We make automation components and sell them through dealers to people who build and run robot cells. They load turned parts into machines and need a three-jaw pneumatic parallel gripper that centres a round part and grips it from outside or inside. The parts are often oily, so count on a friction of 0.1. Dusty cells blow clean air through the gripper's mechanism. The robot's valves keep the pressure on during a stop.

It must fit what customers already own:

- **Flange:** three screws on a 56 mm circle, M5 from above or M6 from below, and two 4 mm dowels opposite each other on that circle.
- **Air:** M5 fittings on one side, or hoseless supply through two M5 ports in the base, 18 mm apart on a line 25 mm from the axis.
- **Fingers:** two M4 screws 12 mm apart, with 6 mm centring sleeves sunk 2 mm.
- **Sensors, sold apart:** M8 inductive sensors of 1.5 mm range and round 4 mm magnetic switches. Two inductive signals must be adjustable to any place in the stroke.

We turn, mill, grind and assemble in-house. Regular suppliers cast, extrude, mould, cut sheet, coil springs, heat-treat and coat.

| Need | Target |
|---|---|
| Yearly volume | 1,000 |
| Stroke per jaw | 6 mm, in 0.03 s |
| Air pressure | 0.6 MPa working, 0.8 MPa highest |
| Closing grip at the finger faces, all jaws | 750 N at 0.6 MPa |
| Grip per finger, 40 mm out | 177 N at 0.6 MPa |
| Workpiece | 3.8 kg |
| Static load per jaw | 1,200 N along the gripper's axis; 50 N m about the jaw's travel |
| Size, open, with sensor fittings | within 95 mm diameter, 50 mm high |
| Mass | at most 600 g |
| Surroundings | 5 to 60 °C |
| Greasing interval | at least 500,000 cycles |
| Works cost | at most €150 |

---

**Grip sets the size**

A 3.8 kg part weighs 37 N. At a friction of 0.1, 750 N of grip hold 75 N, twice the weight. So the 750 N at 0.6 MPa governs, and the piston comes first.

Three small cylinders, one behind each jaw, would need their own synchronising gear. One central piston with racks and pinions keeps the jaws together, but adds pinions and shafts. I choose one piston that moves a three-armed wedge. Each arm ends in a sloping T-hook: its outer face pushes the jaw open and its flanges pull it shut. One hard piece does both and centres the part.

**Bore and wedge angle**

The M6 threads on the 56 mm circle leave a radius of 25 mm, and the cylinder's cover must also screw in there. A 43 mm bore with a 12 mm rod leaves room for an M46 cover. Its closing area is π/4 × (43² − 12²) = 1,339 mm², or 803 N at 0.6 MPa.

The hook slopes 36.5° from the axis. Greased steel has a friction of about 0.1, an angle of 5.7°. The jaws then get 803 / tan 42.2° = 885 N, and friction on the slot floors takes 80 N, leaving 805 N before seal drag. At 40° the same sum gives about 700 N, and a 40 mm bore gives about 690 N; both fail. A steeper hook would grip harder but lengthen the piston's stroke, which is now 8.2 mm.

**Staying under 50 mm**

Cover, piston, rod guide and jaws stacked plainly would be too tall, so they nest. The piston's boss sinks 4.8 mm into a dish in the end cover. The rod guide hangs 5.8 mm below the cylinder's roof, into a dish in the piston. Without both, the 43 mm height would be over 53 mm. The nested faces are also the stops: the boss lands on the cover's floor, and the piston's dish on the guide.

**Jaws straight in the body**

Hardened guide plates or rolling bearings would run longer, but cost pieces, screws and fitting. With €150 to spend, I cut three T-slots straight into the body and hard anodise them. The jaws are hardened, ground C45. A play of 0.045 mm after anodising lets any jaw fit any slot, so nobody pairs them.

The 50 N m load tips a jaw's foot between one shoulder and the opposite side of the floor, about 13 mm apart, with 3,850 N on each. The slot's wall is 6.5 mm thick, and 23.5 mm of shoulder still bears with the jaw open. The force acts 5 mm from the wall's middle: 115 MPa of bending plus 25 MPa of tension, against a yield of about 275 MPa for 6061-T6. Steel would be stronger, but the body's roughly 85 cm³ would weigh 670 g, over the limit alone.

A finger 40 mm out adds tilt. Its 177 N act 52 mm above the hook and press about 350 N on the slot's floor and 150 N on its roof. Friction there takes about 50 N, so the hook must pull some 225 N of its 295 N.

**When one jaw touches first**

Until the part is centred, one jaw can take all the force, and 800 to 900 N push the rod sideways. The guide's two lands total 5 mm on a 12 mm rod, or 13 to 15 MPa with the jaws closed. Towards the open end the force acts higher. I estimate 27 MPa there, still to be tested. The piston's rim clears the bore by 0.15 mm a side, so the rod guides and only the seal touches the bore.

**Air, and keeping dust out**

The left side port opens the jaws and the right one closes them. Each meets a base port for hoseless supply, plugged as delivered. A third M5 hole leads clean air to the wedge's chamber. Opening takes 11.9 cm³ in 0.03 s, about 90 m/s through a 2.4 mm drilling.

The four seals are bought NBR O-rings. The two that slide are squeezed about 12% to limit drag, the two at rest 20%. A wider mouth lets the piston seal pass the opening airway uncut, and a cone leads it into the bore.

**Two kinds of sensor**

A ring magnet on the piston works 4 mm switches in two grooves that open at the base. An M8 sensor stands upright under a jaw, clamped by a moulded holder. Two jaws carry an adjustable aluminium target with a cam 3.5 mm long. A bolt moves it over 4.5 mm against a spring, and two set screws lock it. Flush, the cam covers the sensor's axis for the first 2.5 mm of stroke; screwed in, for the last 2.5 mm. Between those, one of its edges can mark any place. The cam stands 2 mm below the jaw's steel sole, which stays out of the sensor's range.

**Making a thousand a year**

A cast body would need tools and still be machined on nearly every face, so it is turned and milled from bar. Jaws and wedge are milled, hardened, then ground only on their working faces. Piston, cover and thread inserts are turned. The centre plate is laser-cut. Only the sensor holder, 2,000 a year with a simple shape, gets a mould.

**Putting it together**

The wedge's arms are wider than the rod guide, so the wedge enters from above and the piston from below. The rod seal goes in first. The jaws, with inserts and targets fitted, slide in from outside and stand 9.2 mm out. The wedge is pushed straight down: the slots' necks align its arms, and its hooks catch the jaws' lips and draw the jaws in. One M5 bolt then joins piston and rod. End cover, centre plate, plugs and holders follow. For service the order reverses; a pin spanner opens the cover.

**Check against the brief**

- Volume: met by bar stock and one simple mould.
- Stroke: met, 6 mm.
- Stroke time: to be tested. The stops have no cushions, so heavy fingers need speed controllers.
- 750 N grip: to be tested. The sum leaves 55 N for seal drag; if the seals take more, a steeper hook is needed. From inside the grip is higher, as the full bore gives 871 N.
- 177 N at 40 mm: to be tested; about 70 N a jaw remains for the seals.
- 3.8 kg: rests on the grip, so to be tested with it. On fingers 40 mm long, 3 × 177 N hold 53 N, only 1.4 times the weight. The brief asks no more than 177 N there, but sets no finger length for the 3.8 kg, so this stays open. The buyer must be asked whether the data sheet may limit parts on such fingers to 2.7 kg, which 53 N hold twice over; if not, the hook must be steeper.
- 1,200 N per jaw: met; with the jaw open it presses the slot with about 30 MPa at the worst end, against the body's yield of about 275 MPa.
- 50 N m: met in body and jaw. The jaw is thinnest between neck and target pocket: 3.2 mm, with the force 3 mm from its middle, see about 320 MPa, against at least 430 MPa for quenched and tempered C45. The two M4 finger screws see about 5 kN each and must be class 12.9, with a proof load of 8.5 kN.
- 0.8 MPa: to be leak-tested. Only 0.5 mm separates the lower port's thread from the front M6.
- Size: met, 84 mm across and 43 mm high.
- Mass: met, about 500 g by estimate.
- 5 to 60 °C: met by NBR and the greases, which serve from below −10 to about 100 °C; the slots' play changes by only about 0.01 mm.
- Greasing interval: to be tested; I plan a million cycles.
- Flange, air, finger and sensor interfaces: met in size; the sensors' switching is to be tested. The drill of the outer finger thread breaks into the target's pocket, so screws may enter the jaw by 8 mm at most.
- Works cost: not costed; to be worked out against the €150 before release. Slots in the body, unpaired jaws and bought O-rings serve it; the check valve in the box adds to it.

Nothing in the gripper holds the part if the air is lost. The robot's valves keep the pressure on during a stop, but not after a hose bursts. So a bought pilot-operated check valve with a hand vent is to come in the box; it isn't in the model yet and has still to be chosen. The manual has it fitted in the line that holds the grip, the closing one for a grip from outside and the opening one from inside: on a short pipe at the side port or, with hoseless supply, at the adapter plate's inlet. The other line pilots it open. With the supply shut off, the trapped air still drives the jaws, so the manual also has the part supported and the air let out by the hand vent before anyone works on the gripper. It adds cost and may slow the jaws both ways, so the stroke time, and how long the trapped air grips, are to be tested with it.

design.py (build123d, millimetres) builds the pieces and their assembly, and ends with product, the parts list, where each made piece names the folder of its shop programs. Its other words: bodies: what moves as one, the first standing still; joins: how the copies of a body hold; joints: a tree, each at 0 in the pose drawn; stops: copies that meet at the end of a range; loops: pins that close a linkage; springs: their two ends; order: each copy with the way it comes from, and how far; show: about six seconds of the product at work; stands: false if it is held, hung or bolted down; mounted: what a wall, door or bench holds; along: threaded on before the wire is fixed; part_of: the larger machine; yearly: how many are made in a year; spec: the ratings, loads, sizes and flows of such a product; aside: pushed off its place meanwhile; drives: what moves each axis; tools: tool points with their payload.

FILE: design.py
"""Three-jaw pneumatic gripper, size 66: one piston drives a wedge hook that slides three jaws in T-slots."""

from math import cos, hypot, pi, radians, sin, sqrt, tan

from build123d import *


# Heights (_z) count from the base and radii (_r) from the piston's axis, with the jaws closed.
JAW_ANGLES = (210, 330, 90)
FLAT_ANGLES = (270, 30, 150)
SENSOR_ANGLES = JAW_ANGLES[:2]
SWITCH_ANGLE = FLAT_ANGLES[1]
EDGE, FINE_EDGE = 0.3, 0.15
DRILL_POINT = 140
PITCH = {2.5: 0.45, 3: 0.5, 4: 0.7, 5: 0.8, 6: 1}

# Body, outside
BODY_D, BODY_H = 74, 42
JAW_FACE_R, FLAT_R = 35, 33
ARM_W, LEDGE_Z = 30, 32
SCALLOP_R, SCALLOP_FOOT_R, SCALLOP_TOP_R = 25, 2, 1.5
LABEL_L, LABEL_W, LABEL_T, LABEL_Z = 13, 7, 0.15, 19.5
LABEL_GAP, LABEL_DEPTH = 0.2, 0.2

# Face to the robot's flange: ISO 4762 M5 from above or M6 from below, and two ISO 2338 dowels of 4
MOUNT_R, MOUNT_SINK_D = 28, 9
MOUNT_D, MOUNT_SINK_L, MOUNT_M, MOUNT_THREAD_L = 5.1, 5.1, 6, 10
DOWEL_D, DOWEL_L = 4, 8  # H7
DOWEL_DRILL_D, DOWEL_DRILL_L = 3.8, 9

# Guides and jaws
STROKE = 6
SLOT_Z, FOOT_W, FOOT_H = 27, 17, 9
NECK_W, NECK_SLOT_W = 10, 10.4
GUIDE_PLAY = 0.07  # 0.045 after hard anodising; any jaw fits any slot
MOUTH_EDGE = 0.4
JAW_TOP_Z, JAW_STEP_R = 43, 13
JAW_STEP_Z, JAW_HOOD_R = 41.8, 5.6  # the hood keeps the neck shut under the centre plate
JAW_NOSE_R, MITRE_GAP = 3.5, 0.2  # the three noses are mitred to clear each other
FINGER_RS, FINGER_M, FINGER_THREAD_L = (18, 30), 4, 8
SLEEVE_D, SLEEVE_L = 6, 2  # seats for the fingers' centring sleeves of 6

# Wedge hook. Both ramps, the backs of the hook's flanges and the jaw's lips are ground after hardening
WEDGE_ANGLE = 36.5
RAMP_R = 16.3  # where the ramp crosses the slot's floor
HOOK_W, HOOK_T, WEB_W, LIP_T = 10, 3, 4.6, 2.6
HOOK_GAP, HOOK_SIDE_GAP, LIP_GAP = 0.025, 0.3, 0.4
HOOK_TIP_R, LIP_TOP_Z = 14.2, 38.8  # hooks and lips run out to blunt points, so that their slopes lead them into each other
WEDGE_Z, WEDGE_H, WEDGE_ROOT_R = 25.5, 8, 4.5
CHAMBER_Z, CHAMBER_D = 25.2, 15

# Rod, and its guide in a boss that hangs into the piston's dish. When one jaw meets the work first, the hook's force
# crosses the axis within the guide: 800 N on lands of 12 x 5 is 13 MPa closing, and 27 at the end of opening
ROD_D, ROD_PLAY, ROD_END_Z, ROD_LEAD_L = 12, 0.06, 6.6, 0.8
GUIDE_Z, GUIDE_BOSS_D = 17.6, 19
BOLT_M, BOLT_L, BOLT_Z, BOLT_THREAD_L = 5, 12, 2.4, 9.5
BOLT_HOLE_D, BOLT_HEAD_D, BOLT_KEY = 5.5, 11.2, 3

# Cylinder. The opening air enters a wider mouth, whose wall the piston seal (43.5 across) passes clear;
# a cone of 15 degrees then leads it into the bore
BORE_D, BORE_TOP_Z = 43, 21.6
MOUTH_D, BORE_LEAD_Z, BORE_LEAD_L = 43.8, 8.7, 1.5
MOUTH_LEAD_D, MOUTH_LEAD_L = 44.5, 1  # for the cover's O-ring, 44.2 across
GALLERY_D, GALLERY_Z, GALLERY_ROOT_R = 42, 23.4, 0.5

# Piston. The rod carries it, and only its seal touches the bore
PISTON_D, PISTON_Z, PISTON_RIM_H, PISTON_DISH_D = 42.7, 8.2, 4.7, 20
PISTON_BOSS_D, PISTON_BOSS_ROOT_D = 24, 26
MAGNET_D, MAGNET_BORE, MAGNET_H = 41, 35, 2
GLUE_GAP = 0.1

# Seals as (bore, cord) and their grooves as (floor diameter, lower wall, width).
# The two that slide are squeezed about 12%, the two at rest 20%
PISTON_SEAL, PISTON_GROOVE = (39, 2), (39.5, 9.7, 2.4)
ROD_SEAL, ROD_GROOVE = (12, 1.5), (14.6, 19.2, 2)
COVER_SEAL, COVER_GROOVE = (42, 1), (42.2, 4.8, 1.4)
JOINT_SEAL, JOINT_SEAT_D, JOINT_SEAT_L = (6, 1), 8.2, 0.8

# End cover, screwed in with a pin spanner
COVER_M, COVER_Z, COVER_PLAY = 46, 0.2, 0.1
COVER_PITCH, COVER_SEAT_Z, COVER_TOP_Z, COVER_EDGE = 0.75, 4, 7, 0.45
COVER_DISH_D, COVER_FLOOR_Z = 26.5, 2.2
RELIEF_D, RELIEF_W = 46.2, 1.2
SPANNER_R, SPANNER_D, SPANNER_L = 18.5, 3, 2.5

# Air: M5 ports. The left one opens, the right one closes.
PORT_M = 5
PORT_THREAD_L, PORT_L = 5.5, 9
OPEN_PORT, CLOSE_PORT, PURGE_PORT = (-6, 5), (6, 11.5), (-9, 27)
BASE_PORT_X, BASE_PORT_Y, BASE_PORT_THREAD_L = 9, -25, 5.5  # for hoseless supply
PLUG_L, PLUG_SUNK = 4, 0.2  # a longer plug would choke the opening port
OPEN_RISER_Z, CLOSE_RISER_Z, RISER_D, RISER_TOP_Z = 11, 13.5, 3, 27.5
PURGE_L, AIRWAY_D = 24, 2.4
AIRWAYS = ((-1, 7.5, 20), (1, 22.8, 35))  # side, height at the bore's wall, rise

# Channels for M8 proximity sensors as (width, from, to), and grooves for round 4 mm switches
SENSOR_D, SENSOR_R = 8, 31.8
CHANNELS = ((11, 0, 5), (SENSOR_D + 0.1, 5, 16), (10, 16, SLOT_Z))
WAY_W, WAYS = 8, ((21, 0.6), (27, 2.4))  # end centre and depth under the tongue and the cam; the first vents the wedge's chamber
GROOVE_OFFSET, GROOVE_R, GROOVE_D, GROOVE_L = 8.5, 25.5, 4.2, 29  # open at the base only
GROOVE_MOUTH, GROOVE_SLIT = (6, 28.5, 31, 2), (3, 26.5, 28.5, 1.25)  # width, floor radius, end, corner radius

# Sensor target in the jaw. Flush, its cam stands over the sensor's axis for the first 2.5 of the stroke; screwed in by
# TARGET_RANGE, for the last 2.5. Between the two, an edge of the cam can be set to any place in the stroke.
TARGET_Z, BLOCK_W, BLOCK_UNDER, BLOCK_CORNER_R = 30.6, 8, 2.9, 1.5
TONGUE_W, TONGUE_UNDER = 6, 3.9
TONGUE_ROOT_R = 0.8
CAM_L, CAM_SET_BACK, CAM_UNDER = 3.5, 2.2, 5.6  # 0.25 under it, a sensor of range 1.5 has the steel sole 2.3 away
BLOCK_SINK_D, BLOCK_SINK_L = 6, 3.5
BLOCK_L, BLOCK_CUP_D, BLOCK_CUP_L = 8, 6.4, 3  # the cup holds the spring
TARGET_RANGE, BLOCK_GAP, TONGUE_GAP, END_GAP = 4.5, 0.1, 0.3, 0.5
SCREW_M, SCREW_HOLE_D = 3, 3.4
ADJUSTER_L = 10
INSERT_D, INSERT_L, INSERT_SEAT_L = 4.5, 5.5, 3
INSERT_PLAY = 0.06  # filled by retaining compound
SPRING_D, SPRING_WIRE, SPRING_COILS, SPRING_FREE = 6, 0.4, 4, 12
LOCK_R, LOCK_L = 30.2, 4  # reached with the jaws open; 0.05 N m

# Centre plate and sensor holders
PLATE_T, PLATE_SIDE_R, PLATE_TIP_R, PLATE_CORNER_R = 0.6, 12.2, 16.7, 4
PLATE_SCREW_R, PLATE_SCREW_L, PLATE_HOLE_D, PLATE_SINK_D, PLATE_SCREW_HEAD_D = 12, 6, 4.8, 5.6, 5.5
PLATE_SCREW_RIM = 0.2
PLATE_THREAD_L = 6.2
HOLDER_W, HOLDER_H, HOLDER_T, HOLDER_CORNER_R, HOLDER_Z = 20.5, 11.6, 5.3, 2.5, 8
HOLDER_PITCH, HOLDER_SINK_D, HOLDER_SINK_L, DRAFT = 12.6, 6.2, 3.5, 0.6
HOLDER_NOTCH_W, HOLDER_NOTCH_R = 3.8, 3
HOLDER_BOLT_L, HOLDER_THREAD_L = 8, 7  # 0.5 N m
HOLDER_SINK_R = 0.25

# Worked out
SLOPE = tan(radians(WEDGE_ANGLE))
BACKLASH = 2 * HOOK_GAP / cos(radians(WEDGE_ANGLE))
PISTON_STROKE = (STROKE + BACKLASH) / SLOPE
HOOK_HEEL_R = RAMP_R + SLOPE * (SLOT_Z - WEDGE_Z) - HOOK_T / cos(radians(WEDGE_ANGLE))
LIP_TIP_R = HOOK_HEEL_R - SLOPE * (LIP_TOP_Z - WEDGE_Z) - BACKLASH / 2
JAW_PARKED = round((HOOK_TIP_R - JAW_HOOD_R + HOOK_HEEL_R - LIP_TIP_R) / 2, 1)  # at assembly the hook's point drops between hood and lips
SCALLOP_CENTRE_R = (ARM_W / 2 + SCALLOP_R) / sin(radians(60))
MAGNET_Z = PISTON_Z + PISTON_RIM_H
PISTON_STOP_Z = GUIDE_Z - PISTON_STROKE
BOLT_SINK_D = BOLT_HEAD_D + 2 * (BOLT_Z - COVER_FLOOR_Z)
BLOCK_R = JAW_FACE_R - BLOCK_L
POCKET_END_R = BLOCK_R - TARGET_RANGE - END_GAP
INSERT_R = POCKET_END_R - INSERT_SEAT_L + INSERT_L
ADJUSTER_END_R = JAW_FACE_R - BLOCK_SINK_L - ADJUSTER_L - TARGET_RANGE - END_GAP
SPRING_L = BLOCK_R + BLOCK_CUP_L - POCKET_END_R
PLATE_SCREW_Z = BODY_H + PLATE_T + PLATE_SCREW_RIM - (PLATE_SINK_D - PLATE_SCREW_HEAD_D) / 2
CLOSING_AREA = pi / 4 * (BORE_D**2 - ROD_D**2)
WORKING_MPA, HIGHEST_MPA, STROKE_SECONDS = 0.6, 0.8, 0.03

ON_FLOOR = (Align.CENTER, Align.CENTER, Align.MIN)
UNDER = (Align.CENTER, Align.CENTER, Align.MAX)


def polar(angle, r, z=0, across=0):
    """The point at r along the direction angle, and across to its left."""
    c, s = cos(radians(angle)), sin(radians(angle))
    return (r * c - across * s, r * s + across * c, z)


def facing(angle, r, z, across=0):
    """A place on the body's side: its z points outward, its y up."""
    return Plane(polar(angle, r, z, across), x_dir=polar(angle + 90, 1), z_dir=polar(angle, 1)).location


def ramp(floor_z):
    """The hook's section plane: its y points from the ramp into the jaw, its z up the slope."""
    return Plane((RAMP_R, 0, floor_z), x_dir=(0, -1, 0), z_dir=(-SLOPE, 0, 1))


def mirrored(half):
    """A whole outline from its right half, listed upward."""
    return [*half, *[(-x, y) for x, y in reversed(half)]]


def drill_depth(m, thread_l):
    return round(thread_l + 1.7 * PITCH[m], 1)


def drill_cone(d):
    return d / 2 / tan(radians(DRILL_POINT / 2))


def airway(side, z, rise):
    """Mouth, direction and length of a drilling from the bore to a base port's riser."""
    reach = hypot(BASE_PORT_X, BASE_PORT_Y)
    out = Vector(side * BASE_PORT_X, BASE_PORT_Y) / reach
    way = out * cos(radians(rise)) + Vector(0, 0, sin(radians(rise)))
    return out * BORE_D / 2 + Vector(0, 0, z), way, (reach - BORE_D / 2) / cos(radians(rise))


def turned(profile):
    """A solid of revolution about z, from (radius, height) corners."""
    with BuildPart() as part:
        with BuildSketch(Plane.XZ):
            Polygon(*profile, align=None)
        revolve(axis=Axis.Z)
    return part.part


def drilled(d, depth, edge=0):
    """What a drill takes out below z = 0."""
    mouth = [(d / 2 + edge, 0), (d / 2, -edge)] if edge else [(d / 2, 0)]
    return turned([(0, 0), *mouth, (d / 2, -depth), (0, -depth - drill_cone(d))])


def tapped(m, thread_l, depth=None, edge=EDGE):
    """What drill, countersink and tap take out below z = 0."""
    core, depth = m - PITCH[m], depth or drill_depth(m, thread_l)
    return turned([(0, 0), (m / 2 + edge, 0), (m / 2, -edge), (m / 2, -thread_l), (core / 2, -thread_l),
                   (core / 2, -depth), (0, -depth - drill_cone(core))])


def groove(face_d, floor_d, z, width):
    """The corners of a seal's groove, upward."""
    return [(face_d / 2, z), (floor_d / 2, z), (floor_d / 2, z + width), (face_d / 2, z + width)]


def cylinder_wall():
    """The corners of the cylinder's wall, from the cover's seat upward."""
    return [(MOUTH_LEAD_D / 2, COVER_SEAT_Z), (MOUTH_D / 2, COVER_SEAT_Z + MOUTH_LEAD_L), (MOUTH_D / 2, BORE_LEAD_Z),
            (BORE_D / 2, BORE_LEAD_Z + BORE_LEAD_L), (BORE_D / 2, BORE_TOP_Z)]


def spokes(width, start, end=BODY_D):
    """Three round-ended slots along the jaws, between the centres start and end."""
    with BuildSketch() as sketch:
        with PolarLocations((start + end) / 2, 3, JAW_ANGLES[0]):
            SlotCenterToCenter(end - start, width)
    return sketch.sketch


def mouth_outline():
    """Right half of the opening in a jaw face: sensor channel, T-slot and neck."""
    channel = [(w / 2, z) for w, *heights in CHANNELS for z in heights]
    roof = SLOT_Z + FOOT_H
    return [*channel, (FOOT_W / 2, SLOT_Z), (FOOT_W / 2, roof), (NECK_SLOT_W / 2, roof), (NECK_SLOT_W / 2, BODY_H)]


def block_outline(gap=0, tongue_gap=0, under=TONGUE_UNDER):
    """The adjusting block's section about its bolt; with gaps, its pocket."""
    with BuildSketch() as sketch:
        Rectangle(BLOCK_W + 2 * gap, BLOCK_UNDER + gap, align=(Align.CENTER, Align.MAX))
        fillet(sketch.vertices().group_by(Axis.Y)[0], BLOCK_CORNER_R + gap)
        with BuildLine():
            crown = CenterArc((0, 0), BLOCK_W / 2 + gap, 0, 180)
            Line(crown @ 1, crown @ 0)
        make_face()
        Rectangle(TONGUE_W + 2 * tongue_gap, under, align=(Align.CENTER, Align.MAX))
        if not gap:
            fillet(sketch.vertices().group_by(Axis.Y)[1], TONGUE_ROOT_R)
    return sketch.sketch


def jaw_plan(side):
    """The jaw from above, with its mitred nose."""
    apex, spread = MITRE_GAP / sin(radians(60)), tan(radians(60))
    with BuildSketch() as sketch:
        Polygon(*mirrored([((JAW_NOSE_R - apex) * spread, JAW_NOSE_R), (side, apex + side / spread), (side, JAW_FACE_R)]), align=None, rotation=-90)
    return sketch.sketch


def plate_outline():
    with BuildSketch() as sketch:
        RegularPolygon(PLATE_SIDE_R, 3, major_radius=False, rotation=FLAT_ANGLES[0])
        RegularPolygon(PLATE_TIP_R, 3, major_radius=False, rotation=JAW_ANGLES[0], mode=Mode.INTERSECT)
        fillet(sketch.vertices(), PLATE_CORNER_R)
    return sketch.sketch


def body_outline():
    with BuildSketch() as sketch:
        Circle(BODY_D / 2)
        RegularPolygon(JAW_FACE_R, 3, major_radius=False, rotation=FLAT_ANGLES[0], mode=Mode.INTERSECT)
        RegularPolygon(FLAT_R, 3, major_radius=False, rotation=JAW_ANGLES[0], mode=Mode.INTERSECT)
    return sketch.sketch


def three_arms(length, width, root_r):
    """A Y with one arm along each jaw."""
    with BuildSketch() as sketch:
        with PolarLocations(0, 3, JAW_ANGLES[0]):
            Rectangle(length, width, align=(Align.MIN, Align.CENTER))
        fillet(sketch.vertices().sort_by_distance((0, 0, 0))[:3], root_r)
    return sketch.sketch


def body_skin():
    """The round with its six flats, under a Y-shaped top."""
    with BuildPart() as prism:
        extrude(body_outline(), BODY_H)
        chamfer(prism.edges().filter_by(Plane.XY), EDGE)
    with BuildPart() as skin:
        Cylinder(BODY_D, LEDGE_Z, align=ON_FLOOR)
        extrude(Pos(Z=LEDGE_Z) * three_arms(JAW_FACE_R + ARM_W / 2, ARM_W, SCALLOP_R), BODY_H - LEDGE_Z)
        ledge = skin.faces().filter_by(Plane.XY).sort_by(Axis.Z)[1]
        fillet(ledge.inner_wires()[0].edges(), SCALLOP_FOOT_R)
        fillet(skin.edges().group_by(Axis.Z)[-1], SCALLOP_TOP_R)
        add(prism.part, mode=Mode.INTERSECT)
        with Locations(*[facing(a, FLAT_R, LEDGE_Z) for a in FLAT_ANGLES]):
            Box(BODY_D / 2, EDGE * sqrt(2), EDGE * sqrt(2), rotation=(45, 0, 0), mode=Mode.SUBTRACT)
    return skin.part


def make_body():
    front = FLAT_ANGLES[0]
    with BuildPart() as body:
        add(body_skin())

        # Cover thread, bore and rod guide
        relief_z = COVER_SEAT_Z - RELIEF_W
        add(turned([(0, 0), (COVER_M / 2, 0), (COVER_M / 2, relief_z), (RELIEF_D / 2, relief_z), (RELIEF_D / 2, COVER_SEAT_Z),
                    *cylinder_wall(), (GALLERY_D / 2, BORE_TOP_Z), (GALLERY_D / 2, GALLERY_Z), (GUIDE_BOSS_D / 2, GALLERY_Z),
                    (GUIDE_BOSS_D / 2, GUIDE_Z), (ROD_D / 2 + EDGE, GUIDE_Z), (ROD_D / 2, GUIDE_Z + EDGE),
                    *groove(ROD_D, *ROD_GROOVE), (ROD_D / 2, CHAMBER_Z - EDGE), (ROD_D / 2 + EDGE, CHAMBER_Z),
                    (CHAMBER_D / 2, CHAMBER_Z), (CHAMBER_D / 2, BODY_H), (0, BODY_H)]), mode=Mode.SUBTRACT)
        fillet(body.edges().filter_by(GeomType.CIRCLE).filter_by_position(Axis.Z, GALLERY_Z - EDGE, GALLERY_Z + EDGE), GALLERY_ROOT_R)

        # T-slots and the wedge's chamber
        with BuildSketch(*[facing(a, 0, 0) for a in JAW_ANGLES]):
            Polygon(*mirrored([*mouth_outline()[-4:-1], (NECK_SLOT_W / 2, BODY_H - EDGE), (NECK_SLOT_W / 2 + EDGE, BODY_H)]), align=None)
        extrude(amount=BODY_D / 2, mode=Mode.SUBTRACT)
        extrude(Pos(Z=CHAMBER_Z) * spokes(NECK_SLOT_W, 0, HOOK_TIP_R), SLOT_Z - CHAMBER_Z, mode=Mode.SUBTRACT)

        # Sensor channels, the lead-in round each mouth, and the holders' threads
        for width, low, high in CHANNELS:
            extrude(Pos(Z=low) * spokes(width, SENSOR_R), high - low, mode=Mode.SUBTRACT)
        for start, depth in WAYS:
            extrude(Pos(Z=SLOT_Z) * spokes(WAY_W, start), -depth, mode=Mode.SUBTRACT)
        for a in JAW_ANGLES:
            for step in (MOUTH_EDGE, -MOUTH_EDGE):
                with BuildSketch(facing(a, JAW_FACE_R - MOUTH_EDGE + step, 0)):
                    Polygon(*mirrored(mouth_outline()), align=None)
                    offset(amount=step, kind=Kind.INTERSECTION)
            loft(ruled=True, mode=Mode.SUBTRACT)
        with Locations(*[facing(a, JAW_FACE_R, HOLDER_Z, s * HOLDER_PITCH / 2) for a in JAW_ANGLES for s in (-1, 1)]):
            add(tapped(SCREW_M, HOLDER_THREAD_L, edge=0.05), mode=Mode.SUBTRACT)

        # Mounting holes, dowel holes and the centre plate's threads
        with PolarLocations(MOUNT_R, 3, front):
            sink_z = LEDGE_Z - MOUNT_SINK_L
            add(turned([(0, 0), (MOUNT_M / 2 + EDGE, 0), (MOUNT_M / 2, EDGE), (MOUNT_M / 2, MOUNT_THREAD_L),
                        (MOUNT_D / 2, MOUNT_THREAD_L), (MOUNT_D / 2, sink_z), (MOUNT_SINK_D / 2, sink_z),
                        (MOUNT_SINK_D / 2, LEDGE_Z - FINE_EDGE), (MOUNT_SINK_D / 2 + FINE_EDGE, LEDGE_Z), (0, LEDGE_Z)]),
                mode=Mode.SUBTRACT)
        with Locations(*[Location((s * MOUNT_R, 0, 0), (180, 0, 0)) for s in (-1, 1)]):
            add(drilled(DOWEL_DRILL_D, DOWEL_DRILL_L, EDGE + (DOWEL_D - DOWEL_DRILL_D) / 2), mode=Mode.SUBTRACT)
            Cylinder(DOWEL_D / 2, DOWEL_L, align=UNDER, mode=Mode.SUBTRACT)
        with Locations(*[polar(a, PLATE_SCREW_R, BODY_H) for a in FLAT_ANGLES]):
            add(tapped(SCREW_M, PLATE_THREAD_L, edge=(PLATE_HOLE_D - SCREW_M) / 2), mode=Mode.SUBTRACT)

        # Side ports, purge port, base ports, and the drillings on to the bore
        with Locations(*[facing(front, FLAT_R, z, x) for x, z in (OPEN_PORT, CLOSE_PORT, PURGE_PORT)]):
            add(tapped(PORT_M, PORT_THREAD_L, PORT_L), mode=Mode.SUBTRACT)
        with Locations(facing(front, FLAT_R, PURGE_PORT[1], PURGE_PORT[0])):
            add(drilled(RISER_D, PURGE_L), mode=Mode.SUBTRACT)
        with Locations(Location((-BASE_PORT_X, BASE_PORT_Y, 0), (180, 0, 0))):
            add(tapped(PORT_M, BASE_PORT_THREAD_L, OPEN_RISER_Z, FINE_EDGE), mode=Mode.SUBTRACT)
        with Locations(Location((BASE_PORT_X, BASE_PORT_Y, 0), (180, 0, 0))):
            add(tapped(PORT_M, BASE_PORT_THREAD_L, CLOSE_RISER_Z, FINE_EDGE), mode=Mode.SUBTRACT)
            add(drilled(RISER_D, RISER_TOP_Z), mode=Mode.SUBTRACT)
        for mouth, way, length in (airway(*a) for a in AIRWAYS):
            with Locations(Plane(mouth - way * AIRWAY_D, z_dir=-way)):
                add(drilled(AIRWAY_D, length + AIRWAY_D), mode=Mode.SUBTRACT)

        # Switch grooves and the label's recess
        for across in (-GROOVE_OFFSET, GROOVE_OFFSET):
            with Locations(Location(polar(SWITCH_ANGLE, GROOVE_R, 0, across), (180, 0, 0))):
                add(drilled(GROOVE_D, GROOVE_L), mode=Mode.SUBTRACT)
            for width, floor_r, end_z, corner_r in (GROOVE_MOUTH, GROOVE_SLIT):
                with BuildSketch(facing(SWITCH_ANGLE, floor_r, 0, across)):
                    RectangleRounded(width, 2 * end_z, corner_r)
                extrude(amount=FLAT_R - floor_r, mode=Mode.SUBTRACT)
        with BuildSketch(facing(front, FLAT_R, LABEL_Z)):
            SlotOverall(LABEL_L + 2 * LABEL_GAP, LABEL_W + 2 * LABEL_GAP)
        extrude(amount=-LABEL_DEPTH, mode=Mode.SUBTRACT)
    return body.part


def make_jaw():
    """Along x from the piston's axis, with the slot's floor at z = 0."""
    side, low, high = (FOOT_W - GUIDE_PLAY) / 2, GUIDE_PLAY / 2, FOOT_H - GUIDE_PLAY / 2
    top, target = JAW_TOP_Z - SLOT_Z, TARGET_Z - SLOT_Z
    with BuildPart() as jaw:
        with BuildSketch(Plane.YZ.offset(JAW_NOSE_R)):
            Polygon(*mirrored([(side - EDGE, low), (side, low + EDGE), (side, high - EDGE), (side - EDGE, high),
                               (NECK_W / 2, high), (NECK_W / 2, top)]), align=None)
        extrude(amount=JAW_FACE_R - JAW_NOSE_R)
        extrude(jaw_plan(FOOT_W), top, mode=Mode.INTERSECT)
        with Locations((0, 0, JAW_STEP_Z - SLOT_Z)):
            Box(2 * JAW_STEP_R, FOOT_W, FOOT_H, align=ON_FLOOR, mode=Mode.SUBTRACT)
        chamfer(jaw.edges().group_by(Axis.Z)[-1], EDGE)

        # Sloping T-slot for the hook; its lips rise past the shoulders and stand out from under the hood
        throat, slot = WEB_W / 2 + HOOK_SIDE_GAP, HOOK_W / 2 + HOOK_SIDE_GAP
        with BuildSketch(ramp(0)):
            Polygon(*mirrored([(FOOT_W, -FOOT_W), (FOOT_W, -HOOK_T - LIP_T), (throat, -HOOK_T - LIP_T),
                               (throat, -HOOK_T - HOOK_GAP), (slot, -HOOK_T - HOOK_GAP), (slot, HOOK_GAP)]), align=None)
        extrude(amount=JAW_FACE_R, both=True, mode=Mode.SUBTRACT)
        with Locations((0, 0, LIP_TOP_Z - SLOT_Z)):
            Box(2 * JAW_HOOD_R, FOOT_W, FOOT_H, align=ON_FLOOR, mode=Mode.SUBTRACT)

        # Finger threads with their sleeve seats
        with Locations(*[(r, 0, top) for r in FINGER_RS]):
            CounterSinkHole(SLEEVE_D / 2, SLEEVE_D / 2 + FINE_EDGE, SLEEVE_L, 90)
            with Locations((0, 0, -SLEEVE_L)):
                add(tapped(FINGER_M, FINGER_THREAD_L - SLEEVE_L, edge=FINE_EDGE), mode=Mode.SUBTRACT)

        # Pocket for the sensor target, seat for its insert, threads for its set screws
        extrude(facing(0, POCKET_END_R, target) * block_outline(BLOCK_GAP, TONGUE_GAP), JAW_FACE_R, mode=Mode.SUBTRACT)
        with Locations(facing(0, POCKET_END_R, target)):
            Cylinder(INSERT_D / 2, INSERT_SEAT_L, align=UNDER, mode=Mode.SUBTRACT)
            add(drilled(SCREW_HOLE_D, POCKET_END_R - ADJUSTER_END_R, (INSERT_D - SCREW_HOLE_D) / 2 + EDGE), mode=Mode.SUBTRACT)
        with Locations((LOCK_R, 0, target)):
            Cylinder(SCREW_M / 2, FOOT_W, rotation=(90, 0, 0), mode=Mode.SUBTRACT)
    return jaw.part


def make_wedge():
    rod = (ROD_D - ROD_PLAY) / 2
    with BuildPart() as wedge:
        extrude(Pos(Z=WEDGE_Z) * three_arms(HOOK_TIP_R, HOOK_W, WEDGE_ROOT_R), WEDGE_H)

        # On each arm a ramp, and behind it a groove each side for the jaw's lips
        for a in JAW_ANGLES:
            with BuildSketch(Rot(Z=a) * ramp(SLOT_Z).location):
                Rectangle(FOOT_W, WEDGE_H, align=(Align.CENTER, Align.MIN))
                with Locations(*[(s * (WEB_W + HOOK_T) / 2, -HOOK_T) for s in (-1, 1)]):
                    Rectangle(HOOK_T, LIP_T + LIP_GAP, align=(Align.CENTER, Align.MAX))
            extrude(amount=RAMP_R, both=True, mode=Mode.SUBTRACT)

        add(turned([(0, ROD_END_Z), (rod - EDGE, ROD_END_Z), (rod, ROD_END_Z + ROD_LEAD_L), (rod, WEDGE_Z), (0, WEDGE_Z)]))
        with Locations(Location((0, 0, ROD_END_Z), (180, 0, 0))):
            add(tapped(BOLT_M, BOLT_THREAD_L, edge=FINE_EDGE), mode=Mode.SUBTRACT)
    return wedge.part


def make_piston():
    rim, seat, top = PISTON_D, (MAGNET_BORE - GLUE_GAP) / 2, MAGNET_Z + MAGNET_H
    stop_z, joint_z, sink_z = PISTON_STOP_Z, ROD_END_Z - JOINT_SEAT_L, COVER_FLOOR_Z + (BOLT_SINK_D - BOLT_HOLE_D) / 2
    with BuildPart() as piston:
        with BuildSketch(Plane.XZ):
            Polygon((BOLT_SINK_D / 2, COVER_FLOOR_Z), (PISTON_BOSS_D / 2, COVER_FLOOR_Z), (PISTON_BOSS_ROOT_D / 2, PISTON_Z),
                    (rim / 2 - EDGE, PISTON_Z), (rim / 2, PISTON_Z + EDGE), *groove(rim, *PISTON_GROOVE),
                    (rim / 2, MAGNET_Z - EDGE), (rim / 2 - EDGE, MAGNET_Z), (seat, MAGNET_Z), (seat, top - EDGE), (seat - EDGE, top),
                    (PISTON_DISH_D / 2, top), (PISTON_DISH_D / 2, stop_z), (ROD_D / 2 + EDGE, stop_z), (ROD_D / 2, stop_z - EDGE),
                    (ROD_D / 2, ROD_END_Z), (JOINT_SEAT_D / 2, ROD_END_Z), (JOINT_SEAT_D / 2, joint_z),
                    (BOLT_HOLE_D / 2, joint_z), (BOLT_HOLE_D / 2, sink_z), align=None)
        revolve(axis=Axis.Z)
    return piston.part


def make_end_cover():
    thread, spigot = COVER_M / 2, MOUTH_D - COVER_PLAY
    with BuildPart() as cover:
        with BuildSketch(Plane.XZ):
            Polygon((0, COVER_Z), (thread - COVER_EDGE, COVER_Z), (thread, COVER_Z + COVER_EDGE),
                    (thread, COVER_SEAT_Z - COVER_EDGE), (thread - COVER_EDGE, COVER_SEAT_Z), (spigot / 2, COVER_SEAT_Z),
                    *groove(spigot, *COVER_GROOVE), (spigot / 2, COVER_TOP_Z - EDGE), (spigot / 2 - EDGE, COVER_TOP_Z),
                    (COVER_DISH_D / 2, COVER_TOP_Z), (COVER_DISH_D / 2, COVER_FLOOR_Z), (0, COVER_FLOOR_Z), align=None)
        revolve(axis=Axis.Z)
        with Locations(*[Location((s * SPANNER_R, 0, COVER_Z), (180, 0, 0)) for s in (-1, 1)]):
            add(drilled(SPANNER_D, SPANNER_L, FINE_EDGE), mode=Mode.SUBTRACT)
    return cover.part


def make_centre_plate():
    with BuildPart() as plate:
        extrude(plate_outline(), PLATE_T)
        with Locations(*[polar(a, PLATE_SCREW_R, PLATE_T) for a in FLAT_ANGLES]):
            CounterSinkHole(PLATE_HOLE_D / 2, PLATE_SINK_D / 2, counter_sink_angle=90)
    return plate.part


def make_adjusting_block():
    with BuildPart() as block:
        extrude(block_outline(), BLOCK_L)
        chamfer(block.edges().group_by(Axis.Z)[0], EDGE)
        with Locations((0, 0, BLOCK_L - CAM_SET_BACK)):
            Box(TONGUE_W, CAM_UNDER, CAM_L, align=(Align.CENTER, Align.MAX, Align.MAX))
        with Locations((0, 0, BLOCK_L)):
            CounterSinkHole(BLOCK_SINK_D / 2, BLOCK_SINK_D / 2 + EDGE, BLOCK_SINK_L, 90)
            Hole(SCREW_HOLE_D / 2)
        Cylinder(BLOCK_CUP_D / 2, BLOCK_CUP_L, align=ON_FLOOR, mode=Mode.SUBTRACT)
    return block.part


def make_thread_insert():
    with BuildPart() as insert:
        Cylinder((INSERT_D - INSERT_PLAY) / 2, INSERT_L, align=UNDER)
        chamfer(insert.edges().filter_by(GeomType.CIRCLE), EDGE)
        Hole(SCREW_M / 2)
    return insert.part


def holder_front():
    """The sensor holder with a plain back."""
    floor = HOLDER_T - HOLDER_SINK_L
    with BuildPart() as holder:
        with BuildSketch() as outline:
            Rectangle(HOLDER_W, HOLDER_H)
            fillet(outline.vertices().group_by(Axis.Y)[-1], HOLDER_CORNER_R)
        extrude(amount=HOLDER_T, taper=DRAFT)
        fillet(holder.edges().group_by(Axis.Z)[-1], EDGE)
        with BuildSketch(Plane.XY.offset(HOLDER_T)):
            with GridLocations(HOLDER_PITCH, 0, 2, 1):
                Circle(HOLDER_SINK_D / 2)
        extrude(amount=-HOLDER_SINK_L, taper=DRAFT, mode=Mode.SUBTRACT)
        fillet(holder.edges(Select.LAST).group_by(Axis.Z)[0], HOLDER_SINK_R)
        with GridLocations(HOLDER_PITCH, 0, 2, 1):
            Cylinder(SCREW_HOLE_D / 2, floor, align=ON_FLOOR, mode=Mode.SUBTRACT)
    return holder.part


def make_sensor_holder():
    """Solid between its bolts, where it bridges the sensor."""
    with BuildPart() as holder:
        add(holder_front())
        # The sensor's thread sinks about 0.15 into the notch's two edges, and the holder then seats flat on the body
        with Locations((0, 0, -sqrt(HOLDER_NOTCH_R**2 - (HOLDER_NOTCH_W / 2)**2))):
            Cylinder(HOLDER_NOTCH_R, HOLDER_W, rotation=(90, 0, 0), mode=Mode.SUBTRACT)
    return holder.part


def ring(outer, inner, height):
    with BuildPart() as part:
        Cylinder(outer / 2, height, align=ON_FLOOR)
        Hole(inner / 2)
    return part.part


def make_spring():
    return ring(SPRING_D, SPRING_D - 2 * SPRING_WIRE, SPRING_L)


def make_magnet():
    return ring(MAGNET_D, MAGNET_BORE, MAGNET_H)


def make_seal(bore, cord):
    with BuildPart() as seal:
        Torus((bore + cord) / 2, cord / 2)
    return seal.part


def make_cap_screw(m, length, low=False):
    """ISO 4762, or DIN 7984 with its low head."""
    head_d, head_h, key = {(3, False): (5.5, 3, 2.5), (3, True): (5.5, 2, 2)}[m, low]
    with BuildPart() as screw:
        Cylinder(head_d / 2, head_h, align=ON_FLOOR)
        Cylinder(m / 2, length, align=UNDER)
        rims = screw.edges().filter_by(GeomType.CIRCLE).sort_by(Axis.Z)
        chamfer([rims[0], rims[-1]], m / 10)
        with BuildSketch(Plane.XY.offset(head_h)):
            RegularPolygon(key / 2, 6, major_radius=False)
        extrude(amount=-0.55 * head_h, mode=Mode.SUBTRACT)
    return screw.part


def make_piston_bolt():
    """ISO 10642."""
    head, shank = BOLT_HEAD_D / 2, BOLT_M / 2
    with BuildPart() as screw:
        add(turned([(0, 0), (head, 0), (shank, shank - head), (shank, -BOLT_L), (0, -BOLT_L)]))
        chamfer(screw.edges().filter_by(GeomType.CIRCLE).sort_by(Axis.Z)[0], BOLT_M / 10)
        with BuildSketch():
            RegularPolygon(BOLT_KEY / 2, 6, major_radius=False)
        extrude(amount=-0.4 * BOLT_M, mode=Mode.SUBTRACT)
    return screw.part


def make_set_screw(m, length):
    """ISO 4026."""
    with BuildPart() as screw:
        Cylinder(m / 2, length, align=UNDER)
        rims = screw.edges().filter_by(GeomType.CIRCLE).sort_by(Axis.Z)
        chamfer(rims[0], 0.12 * m)
        chamfer(screw.edges().sort_by(Axis.Z)[-1], 0.08 * m)
        with BuildSketch():
            RegularPolygon(m / 4, 6, major_radius=False)
        extrude(amount=-0.4 * length, mode=Mode.SUBTRACT)
    return screw.part


def make_plate_screw():
    """ISO 7046, countersunk with a cross recess."""
    head, shank, rim = PLATE_SCREW_HEAD_D / 2, SCREW_M / 2, PLATE_SCREW_RIM
    with BuildPart() as screw:
        add(turned([(0, 0), (head, 0), (head, -rim), (shank, shank - head - rim), (shank, EDGE - PLATE_SCREW_L),
                    (shank - EDGE, -PLATE_SCREW_L), (0, -PLATE_SCREW_L)]))
        for plane in (Plane.XZ, Plane.YZ):
            with BuildSketch(plane):
                Polygon(*mirrored([(0.5, -1.8), (1.5, 0)]), align=None)
            extrude(amount=0.35, both=True, mode=Mode.SUBTRACT)
        Cone(0.4, 0.9, 1.8, align=UNDER, mode=Mode.SUBTRACT)
    return screw.part


def make_label():
    with BuildPart() as label:
        with BuildSketch():
            SlotOverall(LABEL_L, LABEL_W)
        extrude(amount=LABEL_T)
    return label.part


def seal_place(seal_groove):
    return Pos(Z=seal_groove[1] + seal_groove[2] / 2)


if __name__ == "__main__":
    jaw, insert, block, spring, holder = make_jaw(), make_thread_insert(), make_adjusting_block(), make_spring(), make_sensor_holder()
    adjuster, holder_bolt = make_cap_screw(SCREW_M, ADJUSTER_L, low=True), make_cap_screw(SCREW_M, HOLDER_BOLT_L)
    lock, plug, plate_screw = make_set_screw(SCREW_M, LOCK_L), make_set_screw(PORT_M, PLUG_L), make_plate_screw()
    assembly = Compound(children=[
        Location() * make_body(),  # Body-1
        *[Location((0, 0, SLOT_Z), (0, 0, a)) * jaw for a in JAW_ANGLES],  # Jaw
        Location() * make_wedge(),  # Wedge-1
        Location() * make_piston(),  # Piston-1
        Pos(Z=MAGNET_Z) * make_magnet(),  # Magnet-1
        Location((0, 0, BOLT_Z), (180, 0, 0)) * make_piston_bolt(),  # Piston bolt-1
        seal_place(PISTON_GROOVE) * make_seal(*PISTON_SEAL),  # Piston seal-1
        seal_place(ROD_GROOVE) * make_seal(*ROD_SEAL),  # Rod seal-1
        Pos(Z=ROD_END_Z - JOINT_SEAT_L / 2) * make_seal(*JOINT_SEAL),  # Rod O-ring-1
        Location() * make_end_cover(),  # End cover-1
        seal_place(COVER_GROOVE) * make_seal(*COVER_SEAL),  # Cover O-ring-1
        Pos(Z=BODY_H) * make_centre_plate(),  # Centre plate-1
        *[Location(polar(a, PLATE_SCREW_R, PLATE_SCREW_Z), (0, 0, a)) * plate_screw for a in FLAT_ANGLES],  # Plate screw
        *[facing(a, INSERT_R, TARGET_Z) * insert for a in JAW_ANGLES],  # Thread insert
        *[facing(a, POCKET_END_R, TARGET_Z) * spring for a in SENSOR_ANGLES],  # Spring
        *[facing(a, BLOCK_R, TARGET_Z) * block for a in SENSOR_ANGLES],  # Adjusting block
        *[facing(a, JAW_FACE_R - BLOCK_SINK_L, TARGET_Z) * adjuster for a in SENSOR_ANGLES],  # Adjusting bolt
        *[facing(a + 90 * s, BLOCK_W / 2 + LOCK_L, TARGET_Z, -s * LOCK_R) * lock for a in SENSOR_ANGLES for s in (-1, 1)],  # Set screw
        *[facing(a, JAW_FACE_R, HOLDER_Z) * holder for a in SENSOR_ANGLES],  # Sensor holder
        *[facing(a, JAW_FACE_R + HOLDER_T - HOLDER_SINK_L, HOLDER_Z, s * HOLDER_PITCH / 2) * holder_bolt for a in SENSOR_ANGLES for s in (-1, 1)],  # Holder bolt
        *[Location((s * BASE_PORT_X, BASE_PORT_Y, PLUG_SUNK), (180, 0, 0)) * plug for s in (-1, 1)],  # Plug screw
        facing(FLAT_ANGLES[0], FLAT_R - PLUG_SUNK, PURGE_PORT[1], PURGE_PORT[0]) * plug,  # Plug screw-3
        facing(FLAT_ANGLES[0], FLAT_R - LABEL_DEPTH, LABEL_Z) * make_label(),  # Label-1
    ])


def copies(name, *numbers):
    return [f"{name}-{n}" for n in numbers]


def male_thread(m, length, start=0):
    return [{"male": True, "d": m, "pitch": PITCH[m], "from": [0, 0, -start], "to": [0, 0, -length]}]


def target_copies(k):
    return [f"Spring-{k}", f"Adjusting block-{k}", f"Adjusting bolt-{k}"]


def jaw_steps(k, a):
    """A jaw with its insert, and with its sensor target if it has one."""
    steps = [{"put": [f"Jaw-{k}"]}, {"put": [f"Thread insert-{k}"], "from": polar(a, 1), "travel": 20}]
    if a in SENSOR_ANGLES:
        steps += [{"put": [copy], "from": polar(a, 1), "travel": 20} for copy in target_copies(k)]
        steps += [{"put": [f"Set screw-{n}"], "from": polar(a + 90 * s, 1), "travel": 10} for n, s in ((2 * k - 1, -1), (2 * k, 1))]
    return steps


UP, DOWN = (0, 0, 1), (0, 0, -1)
JAWS = list(enumerate(JAW_ANGLES, 1))
COVER_THREAD = {"d": COVER_M, "pitch": COVER_PITCH, "from": [0, 0, COVER_Z], "to": [0, 0, COVER_SEAT_Z - RELIEF_W]}
NBR = {"material": "rubber NBR", "finish": "black rubber"}

product = {
    "name": "Three-jaw pneumatic gripper -66",
    "yearly": 1000,
    "pieces": {
        "Body": {"folder": "body", "material": "aluminium 6061-T6", "finish": "#a3a29a anodised aluminium", "threads": [{"male": False, **COVER_THREAD}]},
        "Jaw": {"folder": "jaw", "material": "steel C45", "finish": "#565863 blackened steel"},
        "Wedge": {"folder": "wedge", "material": "steel C45", "finish": "steel"},
        "Piston": {"folder": "piston", "material": "aluminium 6061-T6", "finish": "anodised aluminium"},
        "End cover": {"folder": "end_cover", "material": "stainless steel 303", "finish": "stainless steel", "threads": [{"male": True, **COVER_THREAD}]},
        "Centre plate": {"folder": "centre_plate", "material": "stainless steel 304", "finish": "stainless steel"},
        "Thread insert": {"folder": "thread_insert", "material": "brass C360", "finish": "brass"},
        "Adjusting block": {"folder": "adjusting_block", "material": "aluminium 6061-T6", "finish": "aluminium"},
        "Spring": {"folder": "spring", "material": "spring steel", "finish": "steel"},  # piano wire
        "Sensor holder": {"folder": "sensor_holder", "material": "PBT-GF30", "finish": "#2e2f34 plastic"},
        "Piston bolt": {"bought": f"ISO10642 M{BOLT_M}x{BOLT_L}", "finish": "blackened steel"},
        "Adjusting bolt": {"bought": f"low-head socket screw DIN 7984 M{SCREW_M}x{ADJUSTER_L}", "material": "stainless steel 304",
                           "finish": "stainless steel", "grams": 0.8, "threads": male_thread(SCREW_M, ADJUSTER_L)},
        "Holder bolt": {"bought": f"ISO4762 M{SCREW_M}x{HOLDER_BOLT_L}", "finish": "stainless steel"},
        "Set screw": {"bought": f"ISO4026 M{SCREW_M}x{LOCK_L}", "finish": "stainless steel"},
        "Plug screw": {"bought": f"ISO4026 M{PORT_M}x{PLUG_L}", "finish": "stainless steel"},
        "Plate screw": {"bought": f"countersunk cross-recess screw ISO 7046 M{SCREW_M}x{PLATE_SCREW_L}", "material": "steel", "finish": "zinc steel", "grams": 0.4,
                        "threads": male_thread(SCREW_M, PLATE_SCREW_L, SCREW_M / 2)},
        # The sliding seals are O-rings of 70 Shore A in grooves for pneumatic service
        "Piston seal": {"bought": "ORING {}x{}".format(*PISTON_SEAL), **NBR},
        "Rod seal": {"bought": "ORING {}x{}".format(*ROD_SEAL), **NBR},
        "Rod O-ring": {"bought": "ORING {}x{}".format(*JOINT_SEAL), **NBR},
        "Cover O-ring": {"bought": "ORING {}x{}".format(*COVER_SEAL), **NBR},
        # A magnet maker presses the ring to these sizes
        "Magnet": {"bought": f"bonded NdFeB ring magnet {MAGNET_D} x {MAGNET_BORE} x {MAGNET_H}", "material": "NdFeB", "finish": "dark grey plastic", "grams": 4.4},
        "Label": {"bought": f"self-adhesive label {LABEL_L} x {LABEL_W}", "material": "PET", "finish": "#d9dde2 plastic", "grams": 0.02},
    },
    "bodies": {
        "frame": ["Body-1"],
        "piston": ["Piston-1", "Wedge-1", "Magnet-1", "Piston bolt-1", "Piston seal-1", "Rod O-ring-1"],
        **{f"jaw {k}": [step["put"][0] for step in jaw_steps(k, a)] for k, a in JAWS},
    },
    "joins": [["Magnet-1", "Piston-1", "glue"], ["Label-1", "Body-1", "glue"],
              *[[f"Thread insert-{k}", f"Jaw-{k}", "glue"] for k, _ in JAWS]],
    "joints": [
        {"name": "piston", "type": "slide", "on": "frame", "moves": "piston", "at": [0, 0, MAGNET_Z], "axis": UP, "range": [0, PISTON_STROKE]},
        *[{"name": f"jaw {k}", "type": "slide", "on": "frame", "moves": f"jaw {k}", "at": polar(a, POCKET_END_R, SLOT_Z + FOOT_H / 2),
           "axis": polar(a, 1), "range": [0, STROKE + BACKLASH]} for k, a in JAWS],
    ],
    "stops": [{"joint": "piston", "at": 0, "between": ["Piston-1", "End cover-1"]},
              {"joint": "piston", "at": PISTON_STROKE, "between": ["Piston-1", "Body-1"]}],
    "loops": [{"type": "slot", "between": [f"jaw {k}", "piston"], "at": polar(a, RAMP_R - HOOK_T / 2 - SLOPE * FOOT_H / 2, SLOT_Z + FOOT_H / 2),
               "axis": polar(a + 90, 1), "along": polar(a, -sin(radians(WEDGE_ANGLE)), cos(radians(WEDGE_ANGLE)))} for k, a in JAWS],
    # Rated and peak are the closing forces at the working and the highest pressure. Without air nothing holds the grip.
    "drives": [{"joint": "piston", "by": ["Body-1", "Piston-1"], "rated": round(WORKING_MPA * CLOSING_AREA), "peak": round(HIGHEST_MPA * CLOSING_AREA),
                "speed": round(PISTON_STROKE / STROKE_SECONDS), "brake": False}],
    "tools": [{"on": "Jaw-3", "at": polar(JAW_ANGLES[2], sum(FINGER_RS) / 2, JAW_TOP_Z), "payload_kg": 3.8}],
    "springs": [{"copy": f"Spring-{k}", "from": [f"jaw {k}", polar(a, POCKET_END_R, TARGET_Z)], "to": [f"jaw {k}", polar(a, BLOCK_R + BLOCK_CUP_L, TARGET_Z)]}
                for k, a in JAWS if a in SENSOR_ANGLES],
    # Air: 0.2 to 0.8 MPa from the robot's 5/2 valve to the two side ports; the robot's stop circuit acts on that valve.
    # The gripper has no board and no cable. Position sensors are sold apart: it carries their magnet, grooves, targets and holders.
    # Bore, rod and seals are fitted with lithium soap grease NLGI 2, hooks and T-slots with MoS2 grease (friction about 0.1);
    # both are renewed every million cycles.
    "order": [
        {"put": ["Body-1"]},
        {"put": ["Rod seal-1"], "from": DOWN, "travel": 30},
        *[step for k, a in JAWS for step in ({"group": f"jaw {k}", "steps": jaw_steps(k, a)},
                                             {"put": [f"@jaw {k}"], "from": polar(a, 1), "travel": 35})],
        # The jaws stand JAW_PARKED out, within 0.6, and the wedge is pushed straight home: its rod enters the guide,
        # the necks clock its arms, and its hooks land on the lips and draw the jaws in
        {"put": ["Wedge-1"], "from": UP, "travel": 40,
         "aside": {step["put"][0]: polar(a, JAW_PARKED) for k, a in JAWS for step in jaw_steps(k, a)}},
        {"group": "piston", "steps": [{"put": ["Piston-1"]}, {"put": ["Piston seal-1"], "from": UP, "travel": 10},
                                      {"put": ["Magnet-1", "Rod O-ring-1"], "from": UP, "travel": 10}]},
        {"put": ["@piston"], "from": DOWN, "travel": 20},
        {"put": ["Piston bolt-1"], "from": DOWN, "travel": 25},
        {"group": "cover", "steps": [{"put": ["End cover-1"]}, {"put": ["Cover O-ring-1"], "from": UP, "travel": 10}]},
        {"put": ["@cover"], "from": DOWN, "travel": 15},
        {"put": ["Centre plate-1"], "from": UP, "travel": 10},
        {"put": copies("Plate screw", 1, 2, 3), "from": UP, "travel": 10},
        {"put": copies("Plug screw", 1, 2), "from": DOWN, "travel": 10},
        {"put": ["Plug screw-3", "Label-1"], "from": polar(FLAT_ANGLES[0], 1), "travel": 10},
        *[{"put": put, "from": polar(a, 1), "travel": 15} for k, a in JAWS if a in SENSOR_ANGLES
          for put in ([f"Sensor holder-{k}"], copies("Holder bolt", 2 * k - 1, 2 * k))],
    ],
    "show": [{"move": {"piston": travel}, "seconds": seconds}
             for travel, seconds in ((PISTON_STROKE, 1.5), (0, 1.5), (PISTON_STROKE, 0.7), (PISTON_STROKE / 3, 0.8), (PISTON_STROKE, 0.7), (0, 0.8))],
    "stands": False,
    "mounted": ["Body-1"],
    "part_of": "robot arm",
    "spec": {
        "grams": 500,
        "size": [None, None, JAW_TOP_Z],
        "mates": [["Body-1", f"PCD {2 * MOUNT_R}"], ["Body-1", f"M{PORT_M}"], ["Jaw-1", f"M{FINGER_M}"]],
        "work": [{"drive": "piston", "by": "fluid", "out": "jaw 1", "travel": STROKE, "newtons": 750, "rated": round(WORKING_MPA * CLOSING_AREA)}],
        "loads": [{"in": "Body-1", "bar": 10 * HIGHEST_MPA},
                  {"on": "Jaw-3", "newtons": 1200, "way": DOWN, "at": polar(JAW_ANGLES[2], sum(FINGER_RS) / 2, JAW_TOP_Z)},
                  {"on": "Jaw-1", "newtons": 177, "way": polar(JAW_ANGLES[0], 1), "at": polar(JAW_ANGLES[0], sum(FINGER_RS) / 2, BODY_H + 40)},
                  {"on": "Jaw-2", "newtons": 500, "way": polar(JAW_ANGLES[1] + 90, 1),
                   "at": polar(JAW_ANGLES[1], sum(FINGER_RS) / 2, SLOT_Z + FOOT_H / 2 + 100)}],
        "flows": [{"of": "air", "bar": 10 * HIGHEST_MPA, "in": [x, 1 - FLAT_R, z], "out": [0, -MAGNET_BORE / 2, room_z], "open": {"piston": travel}, "bore": 2}
                  for (x, z), room_z, travel in ((OPEN_PORT, MAGNET_Z, PISTON_STROKE), (CLOSE_PORT, BORE_TOP_Z, 0))],
    },
}
